We sell parts for model cars, boats and small robots online under our own brand.
We want a standard-size digital servo with metal gears and 180 degrees of travel.

1. Volume is 100,000 a year. Cost is at most 9 dollars each, ready to pack, for a selling price near 20.
2. At 6 V it stalls at 2 N m and turns 60 degrees in 0.16 s without load. It holds 3 kg on a 20 mm arm for long periods.
3. It runs on 4.8 to 6 V and draws no more than 4 A.
4. It follows the usual pulse signal, 500 to 2,500 microseconds. The lead is at least 240 mm long and ends in a three-way plug of 2.54 mm pitch, supply in the middle.
5. The body drops into existing trays with an opening of 41 x 20.7 mm. Below the tray, 6 mm is free beyond one end for the lead.
6. It is held on the usual 48 x 10 mm hole pattern, with rubber mounts. The output axis lies 10 mm from the body's middle, within 0.5 mm, toward the lead.
7. It reaches at most 30 mm below its mounting face and 20 mm above.
8. It takes existing arms: 25-tooth spline, 5.9 mm across, M3 centre screw.
9. Mass is at most 65 g.
10. Most servo returns are for stripped gears, burnt motors and torn leads. A jammed linkage, a tug on the lead, or an arm forced past the end of travel must not break it.
11. Customers also return servos that feel loose. Free play at the output is at most 1 degree.
12. It keeps out dust and grit. It need not be waterproof.
13. Our returns desk can open it with a small cross-head screwdriver and change gears.

**Design reasoning**

**What the ratings ask of the motor**

1. *Loads.* The lasting load is 3 kg x 9.81 x 0.02 m = 0.59 N m. Stall, 2 N m, puts 100 N on a 20 mm arm. Stall sizes the teeth, bearings and stops; the lasting load sets the motor's heat.

2. *Motor.* The tray's opening leaves 17.4 mm between the side walls, so I take a 17 x 18 mm brushed iron-core motor: 12 mN m at stall, 16,200 rpm free, 1.65 ohm. It draws 6 / 1.65 = 3.6 A. A brushless motor would last longer, but the motor and its drive cost more, and the 9-dollar aim decides.

3. *Ratio.* With 95 % a mesh over four meshes, torque needs at least 2 / (0.012 x 0.81) = 206 to 1. Speed allows at most 97,200 / 375 = 259 to 1. I choose 231 to 1, which gives 2.26 N m and 60 degrees in 0.14 s.

**Getting 231 to 1 into a standard body**

4. *Four meshes, not three.* Three equal meshes would each be 6.1 to 1. The output wheel can have a pitch radius of about 8.25 mm in this width, so its pinion's would be 1.34 mm. With teeth of module 0.5, a 2 mm pin leaves no root there. Four meshes, 46:9, 49:11, 36:9 and 33:13, leave every pinion metal round its bore.

5. *A folded train.* Five axes in a row would need 8.25 + 9 + 9 + 11.5 = 37.75 mm between motor and output; there is 19.75 mm. So gears 1 and 3 share a centre pin, and gear 2 turns on a far pin almost in line with the motor. Gear 2 is a hat that covers a tower on the deck. The tower holds the far pin, and the motor pinion runs inside it.

6. *Motor upright.* Lying down it would save 1 mm of height and need a crown gear. Upright, all four meshes are plain spur gears.

**Teeth that don't strip**

7. *Hard steel where the force is.* The output mesh carries 2 N m / 8.25 mm = 242 N. I estimate root stresses up to 660 MPa in the slow meshes at stall and 200 MPa at the lasting load. Brass yields at about 300 MPa. The output gear, gears 2 and 3 and the first pinion are therefore case-hardened 16MnCr5.

8. *Brass where it is not.* The motor's mesh carries 12 mN m / 1.35 mm = 9 N. Its pinion and wheel are brass, which cuts quickly and needs no furnace.

**Holding hard gears in a moulded case**

9. *Case.* Lid and middle case are PA6-GF30, which stands the warm motor and holds pressed seats. A machined aluminium middle would cool the motor better, but needs several set-ups on each of 100,000 cases. The bottom cover carries no gear load and is ABS.

10. *Output bearings.* An 8 x 12 x 2.5 ball bearing is pressed into the output gear's skirt and slides on a deck boss, so it lifts out with the gear. A sealed 6 x 10 x 3 sits in the lid; their middles are 9.15 mm apart. The mesh pushes with 242 / cos 20 = 258 N, of which the lower takes 80 %, 206 N. A 20 mm arm, loaded at the spline's mid height, adds about 50 N. The lower bearing's static rating is 274 N.

11. *Gear pins.* The pins are bought needle rollers, 2 and 1.5 mm across. The centre pin puts about 220 N on the lid. Over 1.2 mm of bare pin that is 92 MPa on nylon; a 6 mm brass bush brings it to about 25 MPa. The centre pin has a bush at both ends. The far pin has one in the lid and is pressed straight into the tower.

12. *Backlash.* Moulded seats put each axis within 0.06 mm. Centres that much short use up 2 x 0.06 x tan 20 = 0.044 mm of backlash. With moulded teeth the slow meshes would then need 0.10 mm, and the teeth alone would give 1.07 degrees of free play. So the gears' seats in deck and lid are machined to within 0.015 mm, which uses up only 0.011 mm, and the slow gears' teeth are sized in a die. The slow meshes get 0.03 mm. The motor's seat stays as moulded; the fast meshes get 0.07 mm, and the pinions have deeper roots.

**Position, stops and lead**

13. *Sensing.* A potentiometer sits under the deck in line with the output, so the controller also sees the gears' play. An acetal coupler grips its flats without play and slides along them, so a pull on the arm goes into the bearings.

14. *Stops.* A lug on the output gear meets two posts in the lid at 95 degrees each way, inside the potentiometer's 220 degrees. At stall a post takes about 2 N m / 6.7 mm = 300 N.

15. *Board and lead.* One two-sided board lies under the motor, whose tabs are soldered into it. The ribbon, 265 mm long, leaves through a soft grommet trapped in the lower seam.

**How each piece is made**

- Lid, middle case, cover: injection moulded, with draft on the walls. The gears' seats in lid and middle case are then machined, each part in one clamping. Coupler and grommet: injection moulded.
- Output gear: metal injection moulded, because wheel, skirt, lug, spline and keyed pocket are one piece; then its teeth are sized in a die, and it is tapped, hardened, ground on its bearing seats and nickel plated.
- Gear 3: moulded in steel, its teeth sized in a die, then faced, reamed and hardened.
- Gear 2: moulded, then its pinion's teeth and its bore sized and its fine brim turned and hobbed before hardening.
- First pinion, first wheel, motor pinion: turned and hobbed.
- Bushes: turned and knurled.
- Board: etched and populated. Label: die-cut film.
- Bought: motor, potentiometer, bearings, pins, screws, lead and plug.

**Assembly and repair**

1. Press the centre pin into its bush and the bush into the deck; press in the far pin.
2. Press the pinion on the motor, push the motor up into its pocket and screw it from above.
3. Drop in gear 1.
4. Screw in the potentiometer. Fit the wired board with its grommet and solder the motor tabs.
5. Press the coupler and the lower bearing into the output gear. Fit gear 2, then the output gear, lug toward the lead. Gear 3 goes last, because its wheel lies over the output wheel. Grease.
6. Press bushes and bearing into the lid. Close lid and cover with four 2 x 32 screws from below; add the label.

For repair, the same four screws free the lid. Gear 3 lifts out first, then the output gear with its lower bearing, gear 2 and gear 1. A bearing pressed on the deck would trap gear 1, because it overhangs that gear's wheel by 1.5 mm. A spare output gear comes with its bearing and coupler pressed in, so the desk needs no press.

**Check against the brief**

- Cost: not costed. Moulded cases and gears, brass fast gears and a brushed motor serve it, and moulds suit 100,000 a year. The machining and sizing that free play needs add to it, by an amount still to be worked out against the 9 dollars.
- Stall torque and speed: by calculation 2.26 N m against 2, and 0.14 s against 0.16, without losses in lead and bridge or the gears' drag at speed; to be tested.
- 3 kg held for long: to be tested. About 0.95 A makes 0.95² x 1.65 = 1.5 W of heat in a closed plastic case.
- Supply from 4.8 V: to be tested with the finished board. Current: 3.65 A at stall with the board's 15 mA, against 4; met only if the winding, cold too, has at least 1.51 ohm, which the motor's order must demand. A full reversal at speed would draw nearly twice the stall current for a moment. So I lay down that in a reversal the program limits the drive by the wiper's speed, to keep drive and back-EMF together under 4 x 1.65 = 6.6 V, or 6 V if the winding has only 1.51 ohm; to be tested.
- Signal: to be tested; the control program is still to be written. Travel: met, the stops stand 190 degrees apart for 180. Lead and plug: met, 265 mm against 240, 2.54 mm pitch, red in the middle.
- Tray: met for the body, 40.5 x 20.2 mm in 41 x 20.7; missed for the lead. The grommet stands 4.5 mm beyond the body, so it enters on a slant. Of the 6 mm free there, 1.5 mm is left for the 1.3 mm lead to turn, which is too tight: the grommet's nose must be shorter.
- Mounting: met, 4.4 mm holes for the usual rubber mounts, on 48 x 10 mm. On 48.4 x 9.5 mm each would be about 0.3 mm off, and the rubber would have to take that up. Output axis: met, 10.25 mm for 10 within 0.5.
- Height: met, 26.7 mm of 30 below and 18 mm of 20 above.
- Arms: met, 25 teeth, 5.9 mm across, M3.
- Mass: about 62 g against 65: 58 g of pieces and about 4 g of wires and parts on the board; samples must be weighed.
- Jammed linkage: to be tested. There is no current or heat sensor; the program must back off after 2 s. A jam at speed also throws the rotor's momentum onto the teeth, on top of stall's 660 MPa; that load has to be worked out.
- Forced arm: to be tested. I estimate 80 MPa at a post's sharp inner root, against about 110 MPa for damp nylon. That is at 2 N m; by the same sum, 2.75 N m from the arm breaks it. The root must be rounded, and I ask the buyer how hard a push to expect.
- Lead tug: to be tested. Only the grommet's squeeze keeps a pull off the solder joints; if the lead slips in it, a clamp must be added.
- Free play: to be tested. The teeth give 0.37 degrees, and float on pins and in bearings an estimated 0.5 more, together 0.87 degrees. With every centre at its widest the teeth give 0.50, together 1.00 degrees. That leaves nothing to spare on a guessed float, so play must be measured with hardened gears, in dry and damp cases. Moulded seats and teeth would miss, with 1.07 + 0.5 = 1.57 degrees.
- Dust: to be tested. Rims are stepped, at the lower seam only along the long sides, and the shaft passes the lid with a 0.25 mm gap. An open bearing would let grit through there to the gears, so the upper one is sealed; it is 0.5 mm wider, and lid and shaft are that much taller.
- Opening and changing gears: met in a dry case for the output gear and gears 1, 2 and 3; missed for the motor's pressed pinion. The lower bearing slides on its boss, which is machined with the other seats; damp nylon grows by about 0.2 %, here 0.016 mm, past the 0.01 mm clearance, so the boss needs a metal sleeve, to be tried damp. I ask the buyer: may the desk change the pinion with its motor, using a soldering iron?

Two more weak spots. At the motor's full 2.26 N m with a 20 mm arm, the lower bearing can pass its static rating by about 5 % and the upper by 3 %, so the program must hold the drive at standstill to 90 %, which leaves 2.03 N m, or larger bearings must go in. The motor's mesh binds if its centres are over 0.09 mm short, and all limits together could make 0.11 mm: its seat must be machined too, to the others' 0.015 mm.

In the model that follows, the motor's pinion still can't be changed without soldering. I release it for samples only once the buyer has answered on that. The series waits for the program, with its limit on reversals, for the costing, and for the changes and tests above.

design.py (build123d, millimetres) builds the pieces and their assembly, and ends with product, the parts list, where each made piece names the folder of its shop programs. Its other words: bodies: what moves as one, the first standing still; joins: how the copies of a body hold; joints: a tree, each at 0 in the pose drawn; couples: gears, screws, belts and cables; cables: drawn only; order: each copy with the way it comes from, and how far; show: about six seconds of the product at work; yearly: how many are made in a year; spec: the ratings, loads, sizes and flows of such a product; drives: what moves each axis; tools: tool points with their payload; tolerances: datums, sizes and fits that matter, by piece. Part 1 of 2:

FILE: design.py
"""Standard-size digital metal-gear servo, 180 degrees, 2 N m at 6 V."""
import math
from collections import namedtuple

from build123d import *


# ---- Axes: +x runs from the lead end to the motor end
X_OUTPUT = -10.25
OUTPUT_CENTRES, GEAR_CENTRES, MOTOR_CENTRES = 11.5, 9, 8.25
X_CENTRE = X_OUTPUT + OUTPUT_CENTRES  # pin of gears 1 and 3
X_FAR = X_CENTRE + GEAR_CENTRES  # pin of gear 2
X_MOTOR = X_CENTRE + MOTOR_CENTRES  # short of the far pin, so that gear 1 drops past the tower
TRAVEL, OVERTRAVEL = 90, 5  # each way from neutral; the stops lie a little beyond

# ---- Case
CASE_L, CASE_W = 40.5, 20.2  # at the upper seam
Z_LOW_SEAM, Z_SEAM, Z_SHOULDER, Z_TIP = 5.6, 26.7, 36, 44.7
WALL_DRAFT, DRAFT = 0.5, 1
WALL, CASE_WALL, COVER_WALL = 1.2, 1.4, 1.1  # lid; middle case; cover and the platform's sides
CASE_CORNER, LID_CORNER, SHOULDER_R, EDGE, SEAM = 0.9, 0.4, 0.3, 0.2, 0.1
RIM_H, RIM_T, RIM_PLAY = 0.8, 0.95, 0.05  # stepped rims at both seams
LEAD_IN = 0.3
INNER_R = 0.4  # inside corners of the mouldings
PRESS_BEARING, PRESS_PINION, PRESS_FAR_PIN, PRESS_METAL, PRESS_NYLON, PRESS_ACETAL = 0.01, 0.015, 0.015, 0.02, 0.02, 0.05  # interference on the diameter
SLIP, RUNNING = 0.01, 0.02  # clearance on the diameter: where a part only slides home; where a gear turns on its pin
BORED_POSITION, SEAT_POSITION = 0.03, 0.12  # the zones, from the centre pin's seat, of the gears' machined seats in deck and lid, and of the motor's moulded one
NARROWING = 2 * (Z_SEAM - Z_LOW_SEAM) * math.tan(math.radians(WALL_DRAFT))
COVER_L, COVER_W = CASE_L - NARROWING, CASE_W - NARROWING

# ---- Lid
Z_PLATFORM, Z_ARC, Z_FRAME, Z_LABEL, Z_BOSS, Z_RING = 38.3, 37.4, 38.8, 38.6, 40.3, 40.6
DOME_D, DOME_BLEND, BOSS_D, RING_D, SHAFT_HOLE = 19.8, 1.5, 13.2, 11.3, 6.4
PLATFORM_W, X_PLATFORM_END, X_FRAME = 17.8, 14.7, 1.6
BUMP_D, BUMP_BLEND, ARC_D = 4.6, 0.3, 13
LABEL_L, LABEL_W, LABEL_R, LABEL_T, X_LABEL = 10.8, 16.2, 1.6, 0.1, 8
RECESS_MARGIN, RECESS_R = 0.2, 0.5
EAR_SPAN, EAR_W, EAR_T, EAR_R, EAR_BLEND, Z_EAR = 56.4, 19.6, 2.3, 2.2, 0.5, Z_SEAM  # the width is at the tips
MOUNT_L, MOUNT_W, MOUNT_D, MOUNT_SLOT = 48, 10, 4.4, 2.5  # standard servo mount
RIB_L, RIB_H, RIB_FOOT, RIB_TOP = 6.6, 2, 1.2, 0.4
POST_FROM, Z_POST = 3.8, 33.1  # stop posts
POST_CORE, POST_CORE_X, POST_CORE_Y = 1.3, 5, 6.7  # cored against sink marks
BOSS_RIB = 1  # ties the centre bush's boss to the walls

# ---- Case screws: their heads lie in the cover's corner reliefs
SCREW_D, SCREW_L, SCREW_HEAD, SCREW_HEAD_H, SCREW_POINT = 2, 32, 3.5, 1.3, 0.6
SCREW_X, SCREW_Y, Z_SCREW = 17.8, 7.65, 1.9
SCREW_HOLE, SCREW_PILOT, SCREW_BOSS, RELIEF_D = 2.1, 1.75, 4.2, 3.9

# ---- Bottom cover
Z_CHAMFER, CHAMFER_IN, CHAMFER_BLEND = 3.1, 1.3, 5
LEDGE_X, LEDGE_W, LEDGE_GAP, LEDGE_PLAY = (-11, 4.2), 1.2, 13.6, 0.1  # the board lies between these ledges and the middle case's ribs
COVER_RIMS = (-15.65, -12), (-10, 3.2), (13.4, 15.65)  # from, to; the gaps clear those ribs and the motor

# ---- Deck of the middle case
Z_UNDER_DECK, Z_DECK = 22.8, 24.6
JOURNAL_H, JOURNAL_BORE, BRACE_T, BRACE_PITCH = 2.4, 4.4, 1.3, 2.6
TOWER_D, TOWER_TOP_D = 6.4, 4.2
Z_TOWER_ROOM, Z_TOWER_STEP, Z_TOWER = 26.8, 28.7, 30.9
CRADLE_T, CRADLE_H, CRADLE_W, MOTOR_PLAY = 1.3, 9, 4, 0.15

# ---- Gears, 20 degree involute, 231 to 1
PRESSURE_ANGLE, BACKLASH, ROOT_ROUND = 20, 0.02, 0.2
FAST_BACKLASH = 0.05  # the two fast wheels are cut thinner, so that they run free; the motor's seat is only moulded
SLOW_BACKLASH = 0.03  # in each of the two slow meshes, both gears together: their seats are machined and their teeth sized in a die
DEDENDUM, DEEP_ROOT = 1.25, 1.35  # of the wheels; of the pinions, so that their wheels' tips don't bottom on short centres
Gear = namedtuple("Gear", "module teeth shift topping backlash dedendum", defaults=[0, BACKLASH, DEDENDUM])  # shift, topping and dedendum in modules
MOTOR_PINION, WHEEL_1 = Gear(0.3, 9, 0.5, 0.1, dedendum=DEEP_ROOT), Gear(0.3, 46, -0.5, backlash=FAST_BACKLASH)
PINION_1, WHEEL_2 = Gear(0.3, 11, 0.4, 0.05, dedendum=DEEP_ROOT), Gear(0.3, 49, -0.4, backlash=FAST_BACKLASH)
PINION_2, WHEEL_3 = Gear(0.4, 9, 0.5, 0.1, dedendum=DEEP_ROOT), Gear(0.4, 36, -0.5, backlash=SLOW_BACKLASH - BACKLASH)  # the pinion is thinned by the usual 0.02, the wheel by the rest
PINION_3, OUTPUT_WHEEL = Gear(0.5, 13, 0.4, backlash=SLOW_BACKLASH / 2, dedendum=DEEP_ROOT), Gear(0.5, 33, -0.4, backlash=SLOW_BACKLASH / 2)
MOTOR_PINION_B, WHEEL_1_B, WHEEL_2_B, WHEEL_3_B, OUTPUT_B = 1.8, 1.2, 1.6, 2.5, 4  # face widths
Z_MOTOR_PINION, Z_GEAR_1, Z_WHEEL_2, Z_GEAR_3, Z_OUTPUT = 24.7, 25, 26.7, 28.7, 28.6  # undersides
Z_GEARS_TOP, PROUD = 35.5, 0.1  # the bushes and the first pinion's spigot stand proud as thrust faces
GREASE_GAP, END_FLOAT, GEAR_ROOM = 0.05, 0.2, 0.3  # under a gear; over it; round its tips
SPIGOT_D, SPIGOT_PILOT, FLANK_PLAY = 3.6, 3.1, 0.02  # the first pinion's teeth, turned down to key into its wheel: tight on the tips, free on the flanks
SPIGOT_NOSE, SPIGOT_MOUTH = 3, 3.7  # its coned end enters the wheel's round pilot hole, through a countersink, before the teeth meet
HAT_D, HAT_BORE, HAT_H, HAT_WEB, HAT_THRUST_D = 9, 7, 5.9, 1.35, 3.6
BREAK = 0.1  # edge break on small turned parts
Pin = namedtuple("Pin", "d length bush boss")  # a gear pin, the outside of its bush and that bush's boss
CENTRE_PIN, FAR_PIN = Pin(2, 13.8, 6, 9), Pin(1.5, 9.8, 3.5, 5.9)  # each is pressed in below and slips into its bush in the lid
BUSH_L, DECK_BUSH_L, BUSH_LEDGE, PIN_FLOAT = 2, 1.6, 0.7, 0.3
Z_DECK_BUSH, Z_LID_BUSH = Z_GEAR_1 - DECK_BUSH_L, Z_GEARS_TOP + END_FLOAT
Z_PIN_TOPS = Z_LID_BUSH + BUSH_L - PIN_FLOAT
Z_CENTRE_PIN, Z_FAR_PIN = Z_PIN_TOPS - CENTRE_PIN.length, Z_PIN_TOPS - FAR_PIN.length
Z_HAT_TOP = Z_WHEEL_2 + HAT_H

# ---- Output shaft
SPLINE_TEETH, SPLINE_D, SPLINE_ROOT_D = 25, 5.9, 5.2  # standard 25T servo spline
SPLINE_L, SPLINE_LAND, SPLINE_CHAMFER = 4.6, 0.12, 0.5
ARM_THREAD, ARM_PITCH, ARM_THREAD_L, ARM_SINK = 3, 0.5, 5, 3.5  # M3 for the arm's screw
Bearing = namedtuple("Bearing", "bore outside width inner_land outer_land")
UPPER_BEARING = Bearing(6, 10, 3, 7.1, 8.8)  # MR106 with seals, 218 N static
LOWER_BEARING = Bearing(8, 12, 2.5, 9, 10.9)  # MR128, 274 N static: at stall it takes 205 N, and 258 N with a 20 mm arm
Z_LOWER_BEARING, Z_UPPER_BEARING, SKIRT_D, HUB_D, RING_RELIEF = 27.6, 36.5, 14.4, 7, 0.2
LUG_L, LUG_W, LUG_H, LUG_SOLID = 8.3, 3, 3.6, 3  # the stop lug, and the tooth gaps left solid under it
COUPLER_L, COUPLER_W, COUPLER_H, COUPLER_PLAY = 5.2, 3.6, 2, 0.06
JAW_L, JAW_W, JAW_T, JAW_NIP = 2.4, 2.4, 0.8, 0.04
Z_COUPLER = Z_LOWER_BEARING + LOWER_BEARING.width + RING_RELIEF

# ---- Motor
MOTOR_D, MOTOR_L, MOTOR_CAP, MOTOR_SHAFT, MOTOR_FLAT = 17, 18, 2, 1.5, 1.3
MOTOR_PINION_PILOT = 1.05  # drilled, before the bore with its flat is broached
MOTOR_BOSS_D, MOTOR_BOSS_H, REAR_BOSS_H, BOSS_PLAY = 4.4, 1.5, 0.8, 0.05
PEG_D, PEG_H, PEG_R, PEG_HOLE = 1.5, 1.2, 5, 1.6  # a peg in the third hole of its face lets it in one way round only, which sets its polarity
MOTOR_SCREW_D, MOTOR_SCREW_L, MOTOR_SCREW_Y, MOTOR_SCREW_HOLE, MOTOR_THREAD_L = 1.6, 4, 5, 1.8, 3
TAB_W, TAB_T, TAB_L, TAB_Y, TAB_HOLE = 1.2, 0.3, 3, 5.5, 1.5

# ---- Potentiometer
POT_D, POT_H, POT_SHAFT, POT_SHAFT_L, POT_FLATS, POT_FLATS_L = 13, 4.5, 2.5, 9, 1.5, 4.5
POT_TONGUE_L, POT_TONGUE_W, POT_TONGUE_T = 8.6, 6, 1.2
POT_LUG_R, POT_LUG_PITCH, POT_LUG_L = 7.7, 2, 4.5
POT_SEAT_H, POT_SEAT_T = 2.5, 1.05
POT_SCREW_D, POT_SCREW_L, POT_SCREW_WASHER, POT_SCREW_PILOT, POT_SCREW_BOSS = 1.7, 5, 5, 1.4, 3.6
POT_SCREW_R, POT_SCREW_ANGLE, POT_NIP = 8.2, 45, 0.2  # the bosses end short, so the washers bear on the potentiometer
Z_POT_BACK = Z_UNDER_DECK - POT_H

# ---- Board
BOARD_L, BOARD_W, BOARD_T, Z_BOARD = 33.6, 15.2, 0.8, 2.6
BOARD_NOTCH_L, BOARD_NOTCH_W, BOARD_R = 2.6, 3.5, 0.8
X_LEAD_PADS, LEAD_PAD_PITCH = -14.6, 2.2
X_POT_PADS, POT_PAD_PITCH, POT_PAD_HOLE = -2.2, 1.8, 0.7
Z_BOARD_TOP = Z_BOARD + BOARD_T
KEEP_OUT_D = 5.4  # bare of copper and parts, under the motor's rear boss

# ---- Lead, grommet and plug
WIRE_D, POT_WIRE_D, LEAD_L = 1.3, 0.8, 265
LOOP_R, X_LOOP = 2.5, -10  # service loop of the potentiometer's wires
LEAD_RUN, LEAD_VEER = 16, 2.5
LEAD_TURN_R, LEAD_ASIDE, COIL_R, COIL_QUARTERS = 6, 21.5, 10.5, 13  # the rest lies coiled behind the case
Z_LEAD = Z_BOARD_TOP + WIRE_D / 2
NECK_W, NECK_H, NECK_L = 5.6, 2 * (Z_LOW_SEAM - Z_LEAD), 1.15  # the notch in the cover
NECK_SQUEEZE = 0.4  # the closed case squeezes the grommet onto the lead
FLANGE_W, FLANGE_H, FLANGE_T = 6.8, 5.4, 1.2
KEEPER_W, KEEPER_H, KEEPER_T, KEEPER_RISE = 7.2, 3.2, 0.9, 1  # flange inside the case
NOSE_L, NOSE_ROOT, NOSE_TIP = 3.5, (6, 3.4), (4.9, 2.3)
PLUG_L, PLUG_W, PLUG_T, PLUG_PITCH = 14, 7.9, 2.7, 2.54  # JR servo plug

ON_BASE = (Align.CENTER, Align.CENTER, Align.MIN)
HANGING = (Align.CENTER, Align.CENTER, Align.MAX)
CORNERS = [(sx * SCREW_X, sy * SCREW_Y) for sx in (-1, 1) for sy in (-1, 1)]
MOTOR_SCREWS = [(X_MOTOR, s * MOTOR_SCREW_Y) for s in (-1, 1)]
POT_SCREWS = [(X_OUTPUT + POT_SCREW_R * math.cos(math.radians(POT_SCREW_ANGLE)), s * POT_SCREW_R * math.sin(math.radians(POT_SCREW_ANGLE))) for s in (-1, 1)]
Y_COVER_RIM = CASE_W / 2 - CASE_WALL + (Z_UNDER_DECK - Z_LOW_SEAM) * math.tan(math.radians(WALL_DRAFT)) - RIM_PLAY - RIM_T


def level(z):
    return Plane.XY.offset(z)


def lean(height, angle=DRAFT):
    """How much a drafted size changes over this height, both sides together."""
    return 2 * height * math.tan(math.radians(angle))


def polar(r, angle):
    return r * math.cos(angle), r * math.sin(angle)


def outline(z, length, width, radius):
    with BuildSketch(level(z)) as sketch:
        RectangleRounded(length, width, radius)
    return sketch.sketch


def corner_patches(z, d):
    """A round of d about each case screw, run out square past its corner."""
    with BuildSketch(level(z)) as sketch:
        for x, y in CORNERS:
            with Locations((x + math.copysign(d / 2, x), y + math.copysign(d / 2, y))):
                RectangleRounded(2 * d, 2 * d, d / 2)
    return sketch.sketch


def room(z, length, width, boss_d):
    """The inside of a case part, less its four screw bosses."""
    with BuildSketch(level(z)) as sketch:
        Rectangle(length, width)
        add(corner_patches(0, boss_d), mode=Mode.SUBTRACT)
    return sketch.sketch


def hollow(ceiling, depth, draft):
    """The room under a ceiling: drafted downward, and rounded where walls and ceiling meet."""
    with BuildPart() as space:
        extrude(ceiling, -depth, taper=-draft)
        fillet(space.edges().group_by(Axis.Z)[-1], INNER_R)
    return space.part


def half_section(points):
    """A section of (radius, height) points, to be revolved about z."""
    with BuildSketch(Plane.XZ) as sketch:
        with BuildLine():
            Polyline(*points, close=True)
        make_face()
    return sketch.sketch


# ---------------------------------------------------------------- gear teeth
def tip_radius(gear):
    return gear.module * (gear.teeth / 2 + 1 + gear.shift - gear.topping)


def root_radius(gear):
    return gear.module * (gear.teeth / 2 - gear.dedendum + gear.shift)


def flank(gear, top, play=0):
    """(radius, angle) along the involute flank on the +y side of the tooth along +x, from the root's rounding to radius top; play thickens the tooth."""
    alpha, pitch = math.radians(PRESSURE_ANGLE), gear.module * gear.teeth / 2
    base, foot = pitch * math.cos(alpha), root_radius(gear) + ROOT_ROUND * gear.module
    thickness = gear.module * (math.pi / 2 + 2 * gear.shift * math.tan(alpha)) - gear.backlash + play
    at_base = thickness / (2 * pitch) + math.tan(alpha) - alpha
    radii = [foot + (top - foot) * k / 5 for k in range(6)]
    rolls = [math.sqrt(max((r / base) ** 2 - 1, 0)) for r in radii]
    return [(r, at_base - t + math.atan(t)) for r, t in zip(radii, rolls)]


def tooth_gaps(gear, play=0):
    """All the spaces between the teeth; a tooth lies along +x."""
    step = 2 * math.pi / gear.teeth
    side = flank(gear, tip_radius(gear) + gear.module / 20, play)
    near, far = [polar(r, a) for r, a in side], [polar(r, step - a) for r, a in side]
    with BuildSketch() as gap:
        with BuildLine():
            Spline(*near)
            Polyline(near[-1], polar(tip_radius(gear) + gear.module, step / 2), far[-1])
            Spline(*far)
            ThreePointArc(near[0], polar(root_radius(gear), step / 2), far[0])
        make_face()
    with BuildSketch() as gaps:
        with PolarLocations(0, gear.teeth):
            add(gap.sketch)
    return gaps.sketch


def meshed(turn, gear, mate, toward):
    """The angle at which mate, lying toward that direction from gear, has its teeth in mesh."""
    return (toward + 180 + 180 / mate.teeth - (turn - toward) * gear.teeth / mate.teeth) % (360 / mate.teeth)


# ---------------------------------------------------------------- case
def make_lid():
    z_room, z_ceiling, z_ear_top = Z_SHOULDER - WALL, Z_PLATFORM - WALL, Z_EAR + EAR_T
    bearing = UPPER_BEARING
    z_seat = Z_UPPER_BEARING + bearing.width
    with BuildPart() as lid:
        extrude(outline(Z_SEAM, CASE_L, CASE_W, LID_CORNER), Z_SHOULDER - Z_SEAM, taper=WALL_DRAFT)
        fillet(lid.edges().group_by(Axis.Z)[-1], SHOULDER_R)

        # Round gear cover, blended into the platform that runs on from it
        z_foot = Z_SHOULDER - 2 * EDGE
        with BuildSketch(level(z_foot)) as plan:
            with Locations((X_OUTPUT, 0)):
                Circle(DOME_D / 2)
                Rectangle(X_PLATFORM_END - X_OUTPUT, PLATFORM_W, align=(Align.MIN, Align.CENTER))
            fillet(plan.vertices().filter_by_position(Axis.X, X_OUTPUT, X_FRAME), DOME_BLEND)
            fillet(plan.vertices().group_by(Axis.X)[-1], LEAD_IN)
        extrude(amount=Z_PLATFORM - z_foot, taper=DRAFT)
        platform = lid.faces().sort_by(Axis.Z)[-1]

        # Raised frame round the label, with its bump over the centre pin, and the low arc over the far pin
        with BuildSketch(level(Z_PLATFORM)) as plan:
            add(platform.moved(Location((0, 0, -Z_PLATFORM))))
            with Locations((X_FRAME, 0)):
                Rectangle(CASE_L, 2 * CASE_W, align=(Align.MAX, Align.CENTER), mode=Mode.SUBTRACT)
            with Locations((X_CENTRE, 0)):
                Circle(BUMP_D / 2)
            fillet(plan.vertices().filter_by_position(Axis.Y, -BUMP_D / 2, BUMP_D / 2).group_by(Axis.X)[-1], BUMP_BLEND)
        extrude(amount=Z_FRAME - Z_PLATFORM, taper=DRAFT)
        fillet(lid.edges().group_by(Axis.Z)[-1], EDGE / 2)
        fillet(lid.edges().filter_by_position(Axis.Z, Z_PLATFORM - 0.01, Z_PLATFORM + 0.01).filter_by_position(Axis.X, -CASE_L, X_CENTRE - BUMP_D / 2 - EDGE), EDGE)
        with Locations((X_FAR, 0, Z_SHOULDER)):
            Cone(ARC_D / 2, (ARC_D - lean(Z_ARC - Z_SHOULDER)) / 2, Z_ARC - Z_SHOULDER, align=ON_BASE)
        with BuildSketch(level(Z_LABEL)):
            with Locations((X_LABEL, 0)):
                RectangleRounded(LABEL_L + 2 * RECESS_MARGIN, LABEL_W + 2 * RECESS_MARGIN, RECESS_R)
        extrude(amount=Z_FRAME - Z_LABEL, mode=Mode.SUBTRACT)

        # Stepped boss round the output shaft
        with Locations((X_OUTPUT, 0, Z_PLATFORM)):
            Cone(BOSS_D / 2, (BOSS_D - lean(Z_BOSS - Z_PLATFORM)) / 2, Z_BOSS - Z_PLATFORM, align=ON_BASE)
        fillet(lid.edges().group_by(Axis.Z)[-1], EDGE)
        with Locations((X_OUTPUT, 0, Z_BOSS)):
            Cylinder(RING_D / 2, Z_RING - Z_BOSS, align=ON_BASE)
        fillet(lid.edges().group_by(Axis.Z)[-1], EDGE / 2)

        # Ears, flush with the sides and blended into the end walls, with their open holes and ribs
        with BuildSketch(level(Z_EAR)) as plan:
            x_root = CASE_L / 2 - LID_CORNER
            half = [(EAR_SPAN / 2, EAR_W / 2), (x_root, CASE_W / 2), (-x_root, CASE_W / 2), (-EAR_SPAN / 2, EAR_W / 2)]
            Polygon(*half, *[(-x, -y) for x, y in half], align=None)
            fillet(plan.vertices().group_by(Axis.X)[0] + plan.vertices().group_by(Axis.X)[-1], EAR_R)
        extrude(amount=EAR_T, taper=WALL_DRAFT)
        with BuildSketch(Plane.XZ):
            x_wall = (CASE_L - lean(EAR_T + EAR_BLEND, WALL_DRAFT)) / 2
            with Locations((0, z_ear_top)):
                Rectangle(2 * (x_wall + EAR_BLEND), EAR_BLEND, align=(Align.CENTER, Align.MIN))
            with Locations(*[(s * (x_wall + EAR_BLEND), z_ear_top + EAR_BLEND) for s in (-1, 1)]):
                Circle(EAR_BLEND, mode=Mode.SUBTRACT)
        extrude(amount=CASE_W / 2 - LID_CORNER - BREAK, both=True)
        with BuildSketch(level(Z_EAR)):
            with GridLocations(MOUNT_L, MOUNT_W, 2, 2):
                Circle(MOUNT_D / 2)
            with GridLocations(EAR_SPAN, MOUNT_W, 2, 2):
                Rectangle(EAR_SPAN - MOUNT_L, MOUNT_SLOT)
        extrude(amount=EAR_T, mode=Mode.SUBTRACT)
        for side in (-1, 1):
            for x, high, foot in ((CASE_L / 2 - EDGE, RIB_H, RIB_FOOT), (CASE_L / 2 + RIB_L, 0.05, RIB_TOP + 0.1)):
                with BuildSketch(Plane.YZ.offset(side * x)):
                    Polygon((-foot / 2, z_ear_top), (foot / 2, z_ear_top), (RIB_TOP / 2, z_ear_top + high), (-RIB_TOP / 2, z_ear_top + high), align=None)
            loft()

        # Gear room, with the rebate for the middle case's rim
        with BuildPart(mode=Mode.SUBTRACT) as space:
            with BuildSketch(level(z_room - INNER_R)):
                with Locations((X_OUTPUT, 0)):
                    Circle(DOME_D / 2 - WALL)
                    Rectangle(X_PLATFORM_END - WALL - X_OUTPUT, PLATFORM_W - 2 * COVER_WALL, align=(Align.MIN, Align.CENTER))
            extrude(amount=z_ceiling - z_room + INNER_R, taper=DRAFT)
            fillet(space.edges().group_by(Axis.Z)[-1], INNER_R)
            walls = 2 * WALL + lean(z_room - Z_SEAM, WALL_DRAFT)
            add(hollow(room(z_room, CASE_L - walls, CASE_W - walls, SCREW_BOSS - EDGE), z_room - Z_SEAM, WALL_DRAFT))
            extrude(room(Z_SEAM, CASE_L - 2 * RIM_T, CASE_W - 2 * RIM_T, SCREW_BOSS - EDGE), RIM_H + RIM_PLAY)
            with Locations((X_FAR, 0, z_room)):
                Cylinder(ARC_D / 2 - WALL, Z_ARC - Z_SHOULDER, align=ON_BASE)
            with BuildSketch(level(Z_POST)):  # the end wall is eased round the output wheel
                with Locations((X_OUTPUT, 0)):
                    Circle(tip_radius(OUTPUT_WHEEL) + GEAR_ROOM)
                    Rectangle(CASE_W, 2 * (SCREW_Y - LEAD_IN), align=(Align.MAX, Align.CENTER), mode=Mode.INTERSECT)
            extrude(amount=Z_SEAM - Z_POST, taper=-WALL_DRAFT)

            # Posts whose flat faces take the stop lug beyond each end of travel, buttressed along the walls
            with BuildSketch(level(Z_POST)):
                with Locations(Location((X_OUTPUT, 0), 180 - TRAVEL - OVERTRAVEL)), Locations((POST_FROM, -(LUG_W + lean(LUG_H)) / 2)):
                    Rectangle(CASE_W / 2, OUTPUT_CENTRES, align=(Align.MIN, Align.MAX))
                with Locations((X_OUTPUT, 0)):
                    Circle(bearing.outside / 2 + LEAD_IN, mode=Mode.SUBTRACT)
                with Locations((X_CENTRE, 0)):
                    Circle(tip_radius(WHEEL_3) + GEAR_ROOM + BREAK, mode=Mode.SUBTRACT)
                mirror(about=Plane.XZ)
            extrude(amount=Z_PLATFORM - Z_POST, taper=-DRAFT, mode=Mode.SUBTRACT)
            with Locations(*[(X_OUTPUT + POST_CORE_X, s * POST_CORE_Y, Z_POST) for s in (-1, 1)]):
                Cone(POST_CORE / 2, (POST_CORE - lean(z_ceiling - Z_POST)) / 2, z_ceiling - Z_POST, align=ON_BASE)

        # Seat of the upper bearing
        with Locations((X_OUTPUT, 0, Z_UPPER_BEARING)):
            Cylinder(bearing.outside / 2 + WALL, z_ceiling - Z_UPPER_BEARING, align=ON_BASE)
            Box(OUTPUT_CENTRES, CENTRE_PIN.bush, z_ceiling - Z_UPPER_BEARING, align=(Align.MIN, Align.CENTER, Align.MIN))
            Cylinder((bearing.outside - PRESS_NYLON) / 2, bearing.width, align=ON_BASE, mode=Mode.SUBTRACT)
            Cone(bearing.outside / 2 + EDGE, bearing.outside / 2 - EDGE, 2 * LEAD_IN, align=ON_BASE, mode=Mode.SUBTRACT)
        with Locations((X_OUTPUT, 0, z_seat)):
            Cylinder(bearing.outer_land / 2, RING_RELIEF, align=ON_BASE, mode=Mode.SUBTRACT)
            Cylinder(SHAFT_HOLE / 2, Z_RING - z_seat, align=ON_BASE, mode=Mode.SUBTRACT)

        # Bosses for the two pin bushes, tied to each other and to the walls
        z_boss = Z_LID_BUSH + PROUD
        with BuildSketch(level(z_boss)):
            with Locations((X_CENTRE, 0)):
                Circle(CENTRE_PIN.boss / 2)
                Rectangle(BOSS_RIB, PLATFORM_W - COVER_WALL)
                Rectangle(GEAR_CENTRES + (ARC_D - WALL) / 2, FAR_PIN.bush, align=(Align.MIN, Align.CENTER))
            with Locations((X_FAR, 0)):
                Circle(FAR_PIN.boss / 2)
        extrude(amount=z_ceiling - z_boss)
        for x, pin in ((X_CENTRE, CENTRE_PIN), (X_FAR, FAR_PIN)):
            with Locations((x, 0, z_boss)):
                Cylinder((pin.bush - PRESS_NYLON) / 2, BUSH_L - PROUD, align=ON_BASE, mode=Mode.SUBTRACT)
                Cone(pin.bush / 2 + EDGE, pin.bush / 2 - EDGE, 2 * EDGE, align=ON_BASE, mode=Mode.SUBTRACT)

        # Pilot holes for the case screws
        with Locations(*[(x, y, Z_SEAM) for x, y in CORNERS]):
            depth = z_room - Z_SEAM
            Cone(SCREW_PILOT / 2, (SCREW_PILOT - lean(depth, WALL_DRAFT)) / 2, depth, align=ON_BASE, mode=Mode.SUBTRACT)
            Cone(SCREW_HOLE / 2, SCREW_HOLE / 2 - LEAD_IN, 2 * LEAD_IN, align=ON_BASE, mode=Mode.SUBTRACT)
    return lid.part


def pinion_room():
    """The drafted bore, with its lead-in, that centres the motor's boss and runs on up into the tower."""
    mouth, height = MOTOR_BOSS_D + BOSS_PLAY, Z_TOWER_ROOM - Z_UNDER_DECK
    with BuildPart() as bore:
        Cone(mouth / 2, (mouth - lean(height, WALL_DRAFT)) / 2, height, align=ON_BASE)
        Cone(MOTOR_BOSS_D / 2 + LEAD_IN, MOTOR_BOSS_D / 2 - LEAD_IN, 2 * LEAD_IN, align=ON_BASE)
    return bore.part


def make_middle_case():
    rim, well = 2 * (RIM_T + RIM_PLAY), 2 * (2 * RIM_T + RIM_PLAY)
    with BuildPart() as case:
        extrude(outline(Z_SEAM, CASE_L, CASE_W, CASE_CORNER), Z_LOW_SEAM - Z_SEAM, taper=WALL_DRAFT)
        chamfer(case.edges().group_by(Axis.Z)[0] + case.edges().group_by(Axis.Z)[-1], SEAM)

        # Motor room below the deck
        add(hollow(room(Z_UNDER_DECK, CASE_L - 2 * CASE_WALL, CASE_W - 2 * CASE_WALL, SCREW_BOSS + EDGE), Z_UNDER_DECK - Z_LOW_SEAM, WALL_DRAFT), mode=Mode.SUBTRACT)
        extrude(room(Z_SEAM, CASE_L - rim, CASE_W - rim, SCREW_BOSS), RIM_H)
        chamfer(case.edges().group_by(Axis.Z)[-1], EDGE)
        extrude(room(Z_DECK, CASE_L - well, CASE_W - well, SCREW_BOSS), Z_SEAM + RIM_H - Z_DECK, mode=Mode.SUBTRACT)
        fillet(case.edges().filter_by_position(Axis.Z, Z_DECK - 0.01, Z_DECK + 0.01), INNER_R)

        # Screw holes, cored from both ends
        half = (Z_SEAM - Z_LOW_SEAM) / 2
        with Locations(*[(x, y, Z_LOW_SEAM + half) for x, y in CORNERS]):
            Cone(SCREW_HOLE / 2, (SCREW_HOLE + lean(half, WALL_DRAFT)) / 2, half, align=ON_BASE, mode=Mode.SUBTRACT)
            Cone((SCREW_HOLE + lean(half, WALL_DRAFT)) / 2, SCREW_HOLE / 2, half, align=HANGING, mode=Mode.SUBTRACT)

        # Ribs down the side walls, whose feet seat the board clear of the motor
        for z, z_end, y_out in ((Z_UNDER_DECK, Z_LOW_SEAM, (CASE_W - CASE_WALL) / 2), (Z_LOW_SEAM, Z_BOARD_TOP, COVER_W / 2 - COVER_WALL - EDGE)):
            thinning = lean(Z_UNDER_DECK - z, WALL_DRAFT)
            with BuildSketch(level(z)):
                with Locations(*[(x, y_out) for x in LEDGE_X]):
                    Rectangle(LEDGE_W - thinning, y_out - (LEDGE_GAP + thinning) / 2, align=(Align.CENTER, Align.MAX))
                mirror(about=Plane.XZ)
            extrude(amount=z_end - z, taper=WALL_DRAFT)

        # Pocket for the motor, closed by a cradle wall, and the peg that clocks it
        pocket, depth = MOTOR_D / 2 + MOTOR_PLAY, Z_UNDER_DECK - Z_BOARD_TOP
        with Locations((X_MOTOR, 0, Z_UNDER_DECK)):
            Cone(pocket + lean(depth, WALL_DRAFT) / 2, pocket, depth, align=HANGING, mode=Mode.SUBTRACT)
        with Locations((X_MOTOR + PEG_R, 0, Z_UNDER_DECK)):
            Cylinder(PEG_D / 2, PEG_H - LEAD_IN, align=HANGING)
            with Locations((0, 0, -PEG_H)):
                Cone(PEG_D / 2 - LEAD_IN, PEG_D / 2, LEAD_IN, align=ON_BASE)
        with BuildSketch(level(Z_UNDER_DECK)):
            with Locations((X_MOTOR, 0)):
                Circle(pocket + CRADLE_T)
                Rectangle(2 * (X_MOTOR - LEDGE_X[1]), CASE_W)  # its ends run solid into the ribs and the side walls
                Circle(pocket, mode=Mode.SUBTRACT)
            with Locations((X_MOTOR - CRADLE_W, 0)):
                Rectangle(MOTOR_D, CASE_W - CASE_WALL, align=(Align.MAX, Align.CENTER), mode=Mode.INTERSECT)
        extrude(amount=-CRADLE_H, taper=DRAFT)

        # Seat and screw bosses of the potentiometer
        with Locations((X_OUTPUT, 0, Z_UNDER_DECK)):
            Cone(POT_D / 2 + POT_SEAT_T, POT_D / 2 + POT_SEAT_T + lean(POT_SEAT_H) / 2, POT_SEAT_H, align=HANGING)
        with Locations(*[(x, y, Z_UNDER_DECK) for x, y in POT_SCREWS]):
            Cone(POT_SCREW_BOSS / 2, (POT_SCREW_BOSS + lean(POT_H)) / 2, POT_H - POT_NIP, align=HANGING)
        with Locations(*[(x, y, Z_POT_BACK) for x, y in POT_SCREWS]):
            depth = POT_SCREW_L + 0.5
            Cone((POT_SCREW_PILOT + lean(depth, WALL_DRAFT)) / 2, POT_SCREW_PILOT / 2, depth, align=ON_BASE, mode=Mode.SUBTRACT)
        with Locations((X_OUTPUT, 0, Z_UNDER_DECK)):
            Cone(POT_D / 2 + RIM_PLAY + lean(POT_H) / 2, POT_D / 2 + RIM_PLAY, POT_H, align=HANGING, mode=Mode.SUBTRACT)
            Box(POT_TONGUE_L, POT_TONGUE_W + 2 * RIM_PLAY, POT_SEAT_H, align=(Align.MIN, Align.CENTER, Align.MAX), mode=Mode.SUBTRACT)

        # Boss that the lower bearing slides onto, braced to the walls by ribs
        shoulder_d, height = LOWER_BEARING.inner_land, Z_LOWER_BEARING - Z_DECK
        with Locations((X_OUTPUT, 0, Z_LOWER_BEARING)):
            Cone((shoulder_d + lean(height, WALL_DRAFT)) / 2, shoulder_d / 2, height, align=HANGING)
            Cylinder((LOWER_BEARING.bore - SLIP) / 2, JOURNAL_H, align=ON_BASE)
        chamfer(case.edges().group_by(Axis.Z)[-1], LEAD_IN)
        z_brace, span = Z_SEAM + RIM_H - LEAD_IN, CASE_W - rim - RIM_T
        with BuildSketch(level(z_brace)):
            with Locations((X_OUTPUT, 0)):
                with GridLocations(BRACE_PITCH, 0, 3, 1):
                    Rectangle(BRACE_T, span)
                Rectangle(span / 2, BRACE_T, align=(Align.MAX, Align.CENTER))
        extrude(amount=Z_DECK - z_brace, taper=-DRAFT)
        with Locations((X_OUTPUT, 0, Z_UNDER_DECK)):
            height = Z_COUPLER - Z_UNDER_DECK
            Cone((JOURNAL_BORE + lean(height, WALL_DRAFT)) / 2, JOURNAL_BORE / 2, height, align=ON_BASE, mode=Mode.SUBTRACT)

        # Tower over the motor pinion
        with Locations((X_FAR, 0, Z_DECK)):
            height = Z_TOWER_STEP - Z_DECK
            Cone(TOWER_D / 2, (TOWER_D - lean(height)) / 2, height, align=ON_BASE)
        with Locations((X_FAR, 0, Z_TOWER_STEP)):
            height = Z_TOWER - Z_TOWER_STEP
            Cone(TOWER_TOP_D / 2, (TOWER_TOP_D - lean(height)) / 2, height, align=ON_BASE)
        with Locations((X_FAR, 0, Z_TOWER)):
            Cylinder((FAR_PIN.d - PRESS_FAR_PIN) / 2, Z_TOWER - Z_FAR_PIN, align=HANGING, mode=Mode.SUBTRACT)
            Cone(FAR_PIN.d / 2 - EDGE, FAR_PIN.d / 2 + EDGE, 2 * LEAD_IN, align=HANGING, mode=Mode.SUBTRACT)

        # Flats on boss and tower, between which gear 1 drops onto its pin
        with BuildSketch(level(Z_DECK)):
            with Locations((X_CENTRE, 0)):
                Rectangle(2 * (tip_radius(WHEEL_1) + GEAR_ROOM), TOWER_D)
        extrude(amount=Z_TOWER - Z_DECK, taper=-WALL_DRAFT, mode=Mode.SUBTRACT)

        # Pad for the centre pin's bush, which stops on a ledge
        z_pad = Z_GEAR_1 - PROUD
        with Locations((X_CENTRE, 0, z_pad)):
            Cylinder(CENTRE_PIN.boss / 2, z_pad - Z_DECK, align=HANGING)
            Cylinder((CENTRE_PIN.bush - PRESS_NYLON) / 2, z_pad - Z_DECK_BUSH, align=HANGING, mode=Mode.SUBTRACT)
            Cylinder(CENTRE_PIN.bush / 2 - BUSH_LEDGE, z_pad - Z_UNDER_DECK, align=HANGING, mode=Mode.SUBTRACT)
            Cone(CENTRE_PIN.bush / 2 - EDGE, CENTRE_PIN.bush / 2 + EDGE, 2 * EDGE, align=HANGING, mode=Mode.SUBTRACT)

        # Seat of the motor's front boss, and its screw holes
        with Locations((X_MOTOR, 0, Z_UNDER_DECK)):
            add(pinion_room(), mode=Mode.SUBTRACT)
        with Locations(*[(x, y, Z_UNDER_DECK) for x, y in MOTOR_SCREWS]):
            Cylinder(MOTOR_SCREW_HOLE / 2, Z_DECK - Z_UNDER_DECK, align=ON_BASE, mode=Mode.SUBTRACT)
    return case.part


def make_bottom_cover():
    waist = lean(Z_LOW_SEAM - Z_CHAMFER)
    with BuildPart() as cover:
        # The walls blend into a steep chamfer all round
        for plane, size, mode in ((Plane.XZ, COVER_L, Mode.ADD), (Plane.YZ, COVER_W, Mode.INTERSECT)):
            with BuildSketch(plane) as section:
                half = [(size / 2 - CHAMFER_IN, 0), ((size - waist) / 2, Z_CHAMFER), (size / 2, Z_LOW_SEAM)]
                Polygon(*half, *[(-u, z) for u, z in half[::-1]], align=None)
                fillet(section.vertices().group_by(Axis.Y)[1], CHAMFER_BLEND)
            extrude(amount=COVER_L, both=True, mode=mode)
        fillet(cover.edges().filter_by(Plane.XY, reverse=True), CASE_CORNER)

        # Hollow that follows the chamfer, less the blocks over the screw heads and the board's ledges
        with BuildPart(mode=Mode.SUBTRACT) as space:
            z_knee = Z_CHAMFER + EDGE
            inset = 2 * (COVER_WALL + (z_knee - COVER_WALL) * CHAMFER_IN / Z_CHAMFER)
            mouth = outline(z_knee, COVER_L - 2 * COVER_WALL, COVER_W - 2 * COVER_WALL, CASE_CORNER)
            extrude(mouth, Z_LOW_SEAM - z_knee, taper=-DRAFT)
            loft([mouth, outline(COVER_WALL, COVER_L - inset, COVER_W - inset, CASE_CORNER)])
            fillet(space.edges().group_by(Axis.Z)[0], INNER_R)
            extrude(corner_patches(Z_SCREW + COVER_WALL, RELIEF_D + 2 * COVER_WALL), -Z_SCREW - COVER_WALL, taper=-DRAFT, mode=Mode.SUBTRACT)
            extrude(corner_patches(Z_LOW_SEAM, SCREW_BOSS), Z_SCREW - Z_LOW_SEAM, taper=-DRAFT, mode=Mode.SUBTRACT)
            with Locations(*[(x, s * (LEDGE_GAP + CASE_W) / 4, 0) for x in LEDGE_X for s in (-1, 1)]):
                Box(LEDGE_W, (CASE_W - LEDGE_GAP) / 2, Z_BOARD - LEDGE_PLAY, align=ON_BASE, mode=Mode.SUBTRACT)
            (_, first_end), middle, (last_start, _) = COVER_RIMS
            for start, end in ((-SCREW_X, first_end), middle, (last_start, SCREW_X)):  # the wall is thicker under the rims, and on into the corner blocks
                with BuildSketch(level(Z_LOW_SEAM)):
                    with Locations(*[((start + end) / 2, s * (Y_COVER_RIM + RIM_T)) for s in (-1, 1)]):
                        Rectangle(end - start, 2 * RIM_T)
                extrude(amount=-Z_LOW_SEAM, taper=-DRAFT, mode=Mode.SUBTRACT)

        # Rims that enter the middle case between its screw posts
        with BuildSketch(level(Z_LOW_SEAM)):
            for start, end in COVER_RIMS:
                with Locations(*[((start + end) / 2, s * (Y_COVER_RIM + RIM_T / 2)) for s in (-1, 1)]):
                    Rectangle(end - start, RIM_T)
        extrude(amount=RIM_H)
        chamfer(cover.edges().group_by(Axis.Z)[-1], EDGE)

        # Corner reliefs and screw holes
        extrude(corner_patches(Z_SCREW, RELIEF_D), -Z_SCREW, taper=-DRAFT, mode=Mode.SUBTRACT)
        with Locations(*[(x, y, Z_SCREW) for x, y in CORNERS]):
            height = Z_LOW_SEAM - Z_SCREW
            Cone(SCREW_HOLE / 2, (SCREW_HOLE + lean(height)) / 2, height, align=ON_BASE, mode=Mode.SUBTRACT)

        # Notch for the grommet's neck, and a pocket for its inner flange
        with Locations((-COVER_L / 2, 0, Z_LOW_SEAM)):
            Box(4 * NECK_L, NECK_W, NECK_H, align=HANGING, mode=Mode.SUBTRACT)
        with Locations((-COVER_L / 2 + NECK_L, 0, Z_LEAD + KEEPER_RISE - KEEPER_H / 2 - 0.1)):
            Box(2 * KEEPER_T, KEEPER_W + 2 * EDGE, KEEPER_H, align=(Align.MIN, Align.CENTER, Align.MIN), mode=Mode.SUBTRACT)
    return cover.part


def make_grommet():
    """Its z is the way that the lead leaves; the outer flange bears on the case at z = 0, and y is up."""
    with BuildPart() as grommet:
        extrude(outline(0, FLANGE_W, FLANGE_H, 0.5), FLANGE_T)
        fillet(grommet.edges().group_by(Axis.Z)[-1], LEAD_IN)
        loft([outline(FLANGE_T, *NOSE_ROOT, 0.6), outline(FLANGE_T + NOSE_L, *NOSE_TIP, 0.6)])
        extrude(outline(0, NECK_W, NECK_H + NECK_SQUEEZE, EDGE), -NECK_L)
        with BuildSketch(level(-NECK_L)):
            with Locations((0, KEEPER_RISE / 2 + 0.5)):
                RectangleRounded(KEEPER_W, KEEPER_H, LEAD_IN)
            RectangleRounded(NECK_W, NECK_H, EDGE)
        extrude(amount=-KEEPER_T)
        with BuildSketch():
            SlotOverall(3 * WIRE_D, WIRE_D)
        extrude(amount=FLANGE_T + NOSE_L, both=True, mode=Mode.SUBTRACT)
    return grommet.part


def make_label():
    with BuildPart() as label:
        extrude(outline(0, LABEL_L, LABEL_W, LABEL_R), LABEL_T)
    return label.part

# ---------------------------------------------------------------- gear train
def output_gear(stock=0):
    """Wheel, skirt, stop lug, hub, journal and spline in one; stock is left on the two bearing seats for grinding."""
    top, tip, z_seat = Z_TIP - Z_OUTPUT, tip_radius(OUTPUT_WHEEL), Z_UPPER_BEARING - END_FLOAT - Z_OUTPUT
    journal, z_neck = (UPPER_BEARING.bore - SLIP) / 2 + stock, z_seat + END_FLOAT + UPPER_BEARING.width
    seat, relief, z_pocket = (LOWER_BEARING.outside - PRESS_BEARING) / 2 - stock, LOWER_BEARING.outer_land / 2, Z_COUPLER - Z_OUTPUT
    core, z_skirt, z_shoulder = (ARM_THREAD - ARM_PITCH) / 2, Z_LOWER_BEARING - Z_OUTPUT, z_pocket - RING_RELIEF
    with BuildPart() as gear:
        revolve(half_section([
            (seat + LEAD_IN, z_skirt), (SKIRT_D / 2, z_skirt), (SKIRT_D / 2, 0), (tip, 0), (tip, OUTPUT_B - EDGE), (tip - EDGE, OUTPUT_B),
            (HUB_D / 2, OUTPUT_B), (HUB_D / 2, z_seat), (journal, z_seat), (journal, z_neck), (SPLINE_D / 2, z_neck + LEAD_IN),
            (SPLINE_D / 2, top - SPLINE_CHAMFER), (SPLINE_D / 2 - SPLINE_CHAMFER, top), (core, top),
            (core, z_pocket), (relief, z_pocket), (relief, z_shoulder), (seat, z_shoulder), (seat, z_skirt + LEAD_IN)]), Axis.Z)
        with BuildSketch():  # the gaps under the lug never mesh, and are left solid
            add(tooth_gaps(OUTPUT_WHEEL))
            Polygon((0, 0), *[polar(2 * tip, math.pi + s * LUG_SOLID * math.pi / OUTPUT_WHEEL.teeth) for s in (-1, 1)], align=None, mode=Mode.SUBTRACT)
        extrude(amount=OUTPUT_B, mode=Mode.SUBTRACT)
        with BuildSketch(level(OUTPUT_B)):  # stop lug, a wing on the hub
            Circle(LUG_L)
            Rectangle(LUG_L, LUG_W, align=(Align.MAX, Align.CENTER), mode=Mode.INTERSECT)
            Circle(UPPER_BEARING.bore / 2, mode=Mode.SUBTRACT)
        extrude(amount=LUG_H)
        with BuildSketch(level(top - SPLINE_L)):  # vee grooves of the spline
            mouth = (math.pi * SPLINE_D / SPLINE_TEETH - SPLINE_LAND) / 2
            with PolarLocations(0, SPLINE_TEETH):
                Polygon((SPLINE_ROOT_D / 2, -SPLINE_LAND / 2), (SPLINE_D / 2, -mouth), (SPLINE_D / 2, mouth), (SPLINE_ROOT_D / 2, SPLINE_LAND / 2), align=None)
        extrude(amount=SPLINE_L, mode=Mode.SUBTRACT)
        with BuildSketch(level(z_pocket)):  # keyed pocket for the coupler
            SlotOverall(COUPLER_L, COUPLER_W)
        extrude(amount=COUPLER_H, mode=Mode.SUBTRACT)
    return gear.part


def make_output_gear():
    with BuildPart() as gear:
        add(output_gear())
        with Locations((0, 0, Z_TIP - Z_OUTPUT)):
            CounterSinkHole(ARM_THREAD / 2, ARM_SINK / 2, ARM_THREAD_L, counter_sink_angle=90)
    return gear.part


def bored(profile, bore, mouth=EDGE):
    """A section closed by a through bore with a lead-in at both mouths."""
    length = profile[-1][1]
    return profile + [(bore / 2 + mouth, length), (bore / 2, length - mouth), (bore / 2, mouth), (bore / 2 + mouth, 0)]


def disc_profile(radius, length, edge=BREAK):
    return [(radius - edge, 0), (radius, edge), (radius, length - edge), (radius - edge, length)]


def first_pinion_profile(stock=0):
    """Outside of its blank, from the spigot's end upward; stock is left on the spigot for grinding."""
    tip, nose, spigot = tip_radius(PINION_1), SPIGOT_NOSE / 2, SPIGOT_D / 2 + stock
    length, spigot_l = Z_GEAR_3 - GREASE_GAP - Z_GEAR_1, WHEEL_1_B + PROUD
    return [(nose, 0), (spigot, spigot - nose), (spigot, spigot_l), (tip, spigot_l), (tip, length - BREAK), (tip - BREAK, length)]


WHEEL_1_BLANK = disc_profile(tip_radius(WHEEL_1), WHEEL_1_B)
MOTOR_PINION_BLANK = disc_profile(tip_radius(MOTOR_PINION), MOTOR_PINION_B)
MOTOR_PINION_BORE = MOTOR_SHAFT - PRESS_PINION


def pinion(gear, profile, bore, mouth=EDGE):
    with BuildPart() as part:
        revolve(half_section(bored(profile, bore, mouth)), Axis.Z)
        extrude(tooth_gaps(gear), profile[-1][1], mode=Mode.SUBTRACT)
    return part.part


def make_motor_pinion():
    """The flat in its bore takes the torque; the press fit keeps it from rattling on the flat or lifting."""
    with BuildPart() as part:
        add(pinion(MOTOR_PINION, MOTOR_PINION_BLANK, MOTOR_PINION_PILOT, (MOTOR_PINION_BORE - MOTOR_PINION_PILOT) / 2 + BREAK))
        with BuildSketch():
            Circle(MOTOR_PINION_BORE / 2)
            with Locations((MOTOR_FLAT - MOTOR_SHAFT / 2, 0)):
                Rectangle(MOTOR_SHAFT, MOTOR_SHAFT, align=(Align.MIN, Align.CENTER), mode=Mode.SUBTRACT)
        extrude(amount=MOTOR_PINION_B, mode=Mode.SUBTRACT)
    return part.part


def make_pinion_1():
    return pinion(PINION_1, first_pinion_profile(), CENTRE_PIN.d + RUNNING)


def make_wheel_1():
    """Its pinion is pressed in from above."""
    with BuildPart() as wheel:
        revolve(half_section([(0, 0), *WHEEL_1_BLANK, (0, WHEEL_1_B)]), Axis.Z)
        with Locations((0, 0, WHEEL_1_B)):
            CounterSinkHole(SPIGOT_PILOT / 2, SPIGOT_MOUTH / 2, counter_sink_angle=90)
        extrude(tooth_gaps(WHEEL_1), WHEEL_1_B, mode=Mode.SUBTRACT)
        with BuildSketch():  # toothed hole
            Circle((SPIGOT_D - PRESS_METAL) / 2)
            add(tooth_gaps(PINION_1, FLANK_PLAY), mode=Mode.SUBTRACT)
        extrude(amount=WHEEL_1_B, mode=Mode.SUBTRACT)
    return wheel.part


def second_gear(bore, stock=0):
    """Hat and pinion in one, before the brim has its teeth; the hollow covers the deck's tower. Stock is left on the brim's edge for turning."""
    top, tip, mouth = Z_GEARS_TOP - Z_WHEEL_2, tip_radius(PINION_2), (FAR_PIN.d + RUNNING) / 2 + EDGE
    z_thrust, z_web, slope = Z_TOWER + GREASE_GAP - Z_WHEEL_2, HAT_H - HAT_WEB, lean(HAT_H - WHEEL_2_B, WALL_DRAFT) / 2
    with BuildPart() as gear:
        revolve(half_section([
            *disc_profile(tip_radius(WHEEL_2) + stock, WHEEL_2_B, BREAK + stock), (HAT_D / 2 + slope, WHEEL_2_B), (HAT_D / 2, HAT_H - LEAD_IN), (HAT_D / 2 - LEAD_IN, HAT_H),
            (tip, HAT_H), (tip, top - BREAK), (tip - BREAK, top), (mouth, top), (bore / 2, top - mouth + bore / 2),
            (bore / 2, z_thrust + mouth - bore / 2), (mouth, z_thrust), (HAT_THRUST_D / 2, z_thrust), (HAT_THRUST_D / 2 + EDGE, z_web),
            (HAT_BORE / 2 - LEAD_IN, z_web), (HAT_BORE / 2, z_web - LEAD_IN), (HAT_BORE / 2 + slope, LEAD_IN), (HAT_BORE / 2 + LEAD_IN, 0)]), Axis.Z)
        with BuildSketch(level(HAT_H)):
            add(tooth_gaps(PINION_2))
        extrude(amount=top - HAT_H, mode=Mode.SUBTRACT)
    return gear.part


def make_second_gear():
    with BuildPart() as gear:
        add(second_gear(FAR_PIN.d + RUNNING))
        extrude(tooth_gaps(WHEEL_2), WHEEL_2_B, mode=Mode.SUBTRACT)
    return gear.part


def third_gear(bore):
    """Wheel and pinion in one; it is fitted pinion downward."""
    top, tip, mouth = Z_GEARS_TOP - Z_GEAR_3, tip_radius(PINION_3), (CENTRE_PIN.d + RUNNING - bore) / 2 + EDGE
    rim = tip_radius(WHEEL_3)
    profile = [(rim, 0), (rim, WHEEL_3_B - BREAK), (rim - BREAK, WHEEL_3_B), (tip, WHEEL_3_B), (tip, top - LEAD_IN), (tip - LEAD_IN, top)]
    with BuildPart() as gear:
        revolve(half_section(bored(profile, bore, mouth)), Axis.Z)
        extrude(tooth_gaps(WHEEL_3), WHEEL_3_B, mode=Mode.SUBTRACT)
        with BuildSketch(level(WHEEL_3_B)):
            add(tooth_gaps(PINION_3))
        extrude(amount=top - WHEEL_3_B, mode=Mode.SUBTRACT)
    return gear.part


def make_third_gear():
    return third_gear(CENTRE_PIN.d + RUNNING)


Bush = namedtuple("Bush", "profile bore mouth")
DECK_BUSH = Bush(disc_profile(CENTRE_PIN.bush / 2, DECK_BUSH_L, EDGE), CENTRE_PIN.d - PRESS_METAL, EDGE)
CENTRE_BUSH = Bush(disc_profile(CENTRE_PIN.bush / 2, BUSH_L, EDGE), CENTRE_PIN.d + SLIP, LEAD_IN)
FAR_BUSH = Bush(disc_profile(FAR_PIN.bush / 2, BUSH_L, EDGE), FAR_PIN.d + SLIP, LEAD_IN)


def pin_bush(bush):
    """Knurled outside, to bite into its moulding; the knurl isn't drawn"""
    with BuildPart() as part:
        revolve(half_section(bored(*bush)), Axis.Z)
    return part.part


def make_deck_bush():
    return pin_bush(DECK_BUSH)


def make_centre_bush():
    return pin_bush(CENTRE_BUSH)


def make_far_bush():
    return pin_bush(FAR_BUSH)


def make_coupler():
    """Its head is keyed into the output gear. Two springy jaws grip the potentiometer's flats without play, and slide along them with about 1 N."""
    root, lip = (POT_FLATS + COUPLER_PLAY) / 2, POT_FLATS / 2 - JAW_NIP
    with BuildPart() as coupler:
        with BuildSketch():
            SlotOverall(COUPLER_L + PRESS_ACETAL, COUPLER_W + PRESS_ACETAL)
        extrude(amount=COUPLER_H)
        chamfer(coupler.edges().group_by(Axis.Z)[-1], LEAD_IN)
        Box(POT_SHAFT + EDGE, 2 * root, COUPLER_H, align=ON_BASE, mode=Mode.SUBTRACT)
        with BuildSketch(Plane.YZ):
            Polygon((root, 0), (lip, LEAD_IN - JAW_L), (lip + LEAD_IN, -JAW_L), (lip + JAW_T, -JAW_L), (root + JAW_T, 0), align=None)
            mirror(about=Plane.YZ)
        extrude(amount=JAW_W / 2, both=True)
    return coupler.part


# ---------------------------------------------------------------- board
def make_control_board():
    with BuildPart() as board:
        with BuildSketch() as plan:
            Rectangle(BOARD_L, BOARD_W)
            with GridLocations(BOARD_L, BOARD_W, 2, 2):  # notches clear the cover's corner blocks
                Rectangle(2 * BOARD_NOTCH_L, 2 * BOARD_NOTCH_W, mode=Mode.SUBTRACT)
            fillet(plan.vertices(), BOARD_R)
            with Locations((X_MOTOR, -TAB_Y), (X_MOTOR, TAB_Y)):
                Circle(TAB_HOLE / 2, mode=Mode.SUBTRACT)
            with Locations(*[(X_POT_PADS + k * POT_PAD_PITCH, 0) for k in (-1, 0, 1)]):
                Circle(POT_PAD_HOLE / 2, mode=Mode.SUBTRACT)
        extrude(amount=BOARD_T)
    return board.part


# ---------------------------------------------------------------- bought parts
def make_motor():
    """Can, brush cap and tabs; the front face lies on z = 0."""
    with BuildPart() as motor:
        Cylinder(MOTOR_D / 2, MOTOR_L - MOTOR_CAP, align=HANGING)
        fillet(motor.edges().group_by(Axis.Z)[-1], 0.6)
        Cylinder(MOTOR_D / 2 - LEAD_IN, MOTOR_L, align=HANGING)
        Cylinder(MOTOR_BOSS_D / 2, MOTOR_BOSS_H, align=ON_BASE)
        with Locations((0, 0, -MOTOR_L)):
            Cylinder(MOTOR_BOSS_D / 2, REAR_BOSS_H, align=HANGING)
            with GridLocations(0, 2 * TAB_Y, 1, 2):
                Box(TAB_W, TAB_T, TAB_L, align=HANGING)
        with GridLocations(0, 2 * MOTOR_SCREW_Y, 1, 2):
            Cylinder(MOTOR_SCREW_D / 2, MOTOR_THREAD_L, align=HANGING, mode=Mode.SUBTRACT)
        with Locations((PEG_R, 0, 0)):
            Cylinder(PEG_HOLE / 2, PEG_H + LEAD_IN, align=HANGING, mode=Mode.SUBTRACT)
        with Locations((0, 0, MOTOR_BOSS_H)):
            Cylinder(MOTOR_SHAFT / 2 + 0.02, MOTOR_BOSS_H + MOTOR_L + REAR_BOSS_H, align=HANGING, mode=Mode.SUBTRACT)
        with Locations((0, 0, -MOTOR_THREAD_L - 0.5)):  # room for the armature
            Cylinder(MOTOR_D / 2 - 2.7, MOTOR_L - MOTOR_THREAD_L - MOTOR_CAP - 1, align=HANGING, mode=Mode.SUBTRACT)
    return motor.part


def make_motor_rotor():
    """The shaft's tail shows in the open rear boss, where an anvil backs it while the pinion is pressed down to the end of the flat."""
    z_pinion = Z_MOTOR_PINION - Z_UNDER_DECK
    with BuildPart() as rotor:
        with Locations((0, 0, -MOTOR_L - REAR_BOSS_H)):
            Cylinder(MOTOR_SHAFT / 2, REAR_BOSS_H + MOTOR_L + z_pinion + MOTOR_PINION_B, align=ON_BASE)
        chamfer(rotor.edges().group_by(Axis.Z)[-1], 0.15)
        with Locations((MOTOR_FLAT - MOTOR_SHAFT / 2, 0, z_pinion + BREAK)):
            Box(MOTOR_SHAFT, MOTOR_SHAFT, MOTOR_PINION_B, align=(Align.MIN, Align.CENTER, Align.MIN), mode=Mode.SUBTRACT)
        with Locations((0, 0, -MOTOR_THREAD_L - 0.6)):  # iron-core armature
            Cylinder(MOTOR_D / 2 - 3, MOTOR_L - MOTOR_THREAD_L - MOTOR_CAP - 1.2, align=HANGING)
    return rotor.part


def make_potentiometer():
    """Body, terminal tongue and three lugs; the front face lies on z = 0."""
    with BuildPart() as pot:
        Cylinder(POT_D / 2, POT_H, align=HANGING)
        Box(POT_TONGUE_L, POT_TONGUE_W, POT_TONGUE_T, align=(Align.MIN, Align.CENTER, Align.MAX))
        with Locations(*[(POT_LUG_R, k * POT_LUG_PITCH, -POT_TONGUE_T) for k in (-1, 0, 1)]):
            Box(0.3, 1, POT_LUG_L, align=HANGING)
        Cylinder(POT_SHAFT / 2 + 0.02, POT_H - 1, align=HANGING, mode=Mode.SUBTRACT)
    return pot.part


def make_potentiometer_shaft():
    with BuildPart() as shaft:
        with Locations((0, 0, 1 - POT_H)):
            Cylinder(POT_SHAFT / 2, POT_H - 1 + POT_SHAFT_L, align=ON_BASE)
        with Locations(*[(0, s * (POT_FLATS + POT_SHAFT) / 2, POT_SHAFT_L - POT_FLATS_L) for s in (-1, 1)]):
            Box(POT_SHAFT, POT_SHAFT, POT_FLATS_L, align=ON_BASE, mode=Mode.SUBTRACT)
        chamfer(shaft.edges().group_by(Axis.Z)[-1], LEAD_IN)
    return shaft.part


def bearing_ring(inside, outside, width):
    with BuildPart() as ring:
        Cylinder(outside / 2, width, align=ON_BASE)
        Cylinder(inside / 2, width, align=ON_BASE, mode=Mode.SUBTRACT)
        chamfer(ring.edges().filter_by(GeomType.CIRCLE), BREAK)
    return ring.part


def inner_ring(bearing):
    return bearing_ring(bearing.bore, bearing.inner_land, bearing.width)


def outer_ring(bearing):
    """With the ball cage or the seals over it, which stand back from both faces."""
    with BuildPart() as ring:
        add(bearing_ring(bearing.outer_land, bearing.outside, bearing.width))
        with BuildSketch(level(LEAD_IN)):
            Circle(bearing.outer_land / 2)
            Circle(bearing.inner_land / 2 + 0.03, mode=Mode.SUBTRACT)
        extrude(amount=bearing.width - 2 * LEAD_IN)
    return ring.part


def dowel(d, length):
    with BuildPart() as pin:
        Cylinder(d / 2, length, align=ON_BASE)
        chamfer(pin.edges().filter_by(GeomType.CIRCLE), d / 10)
    return pin.part
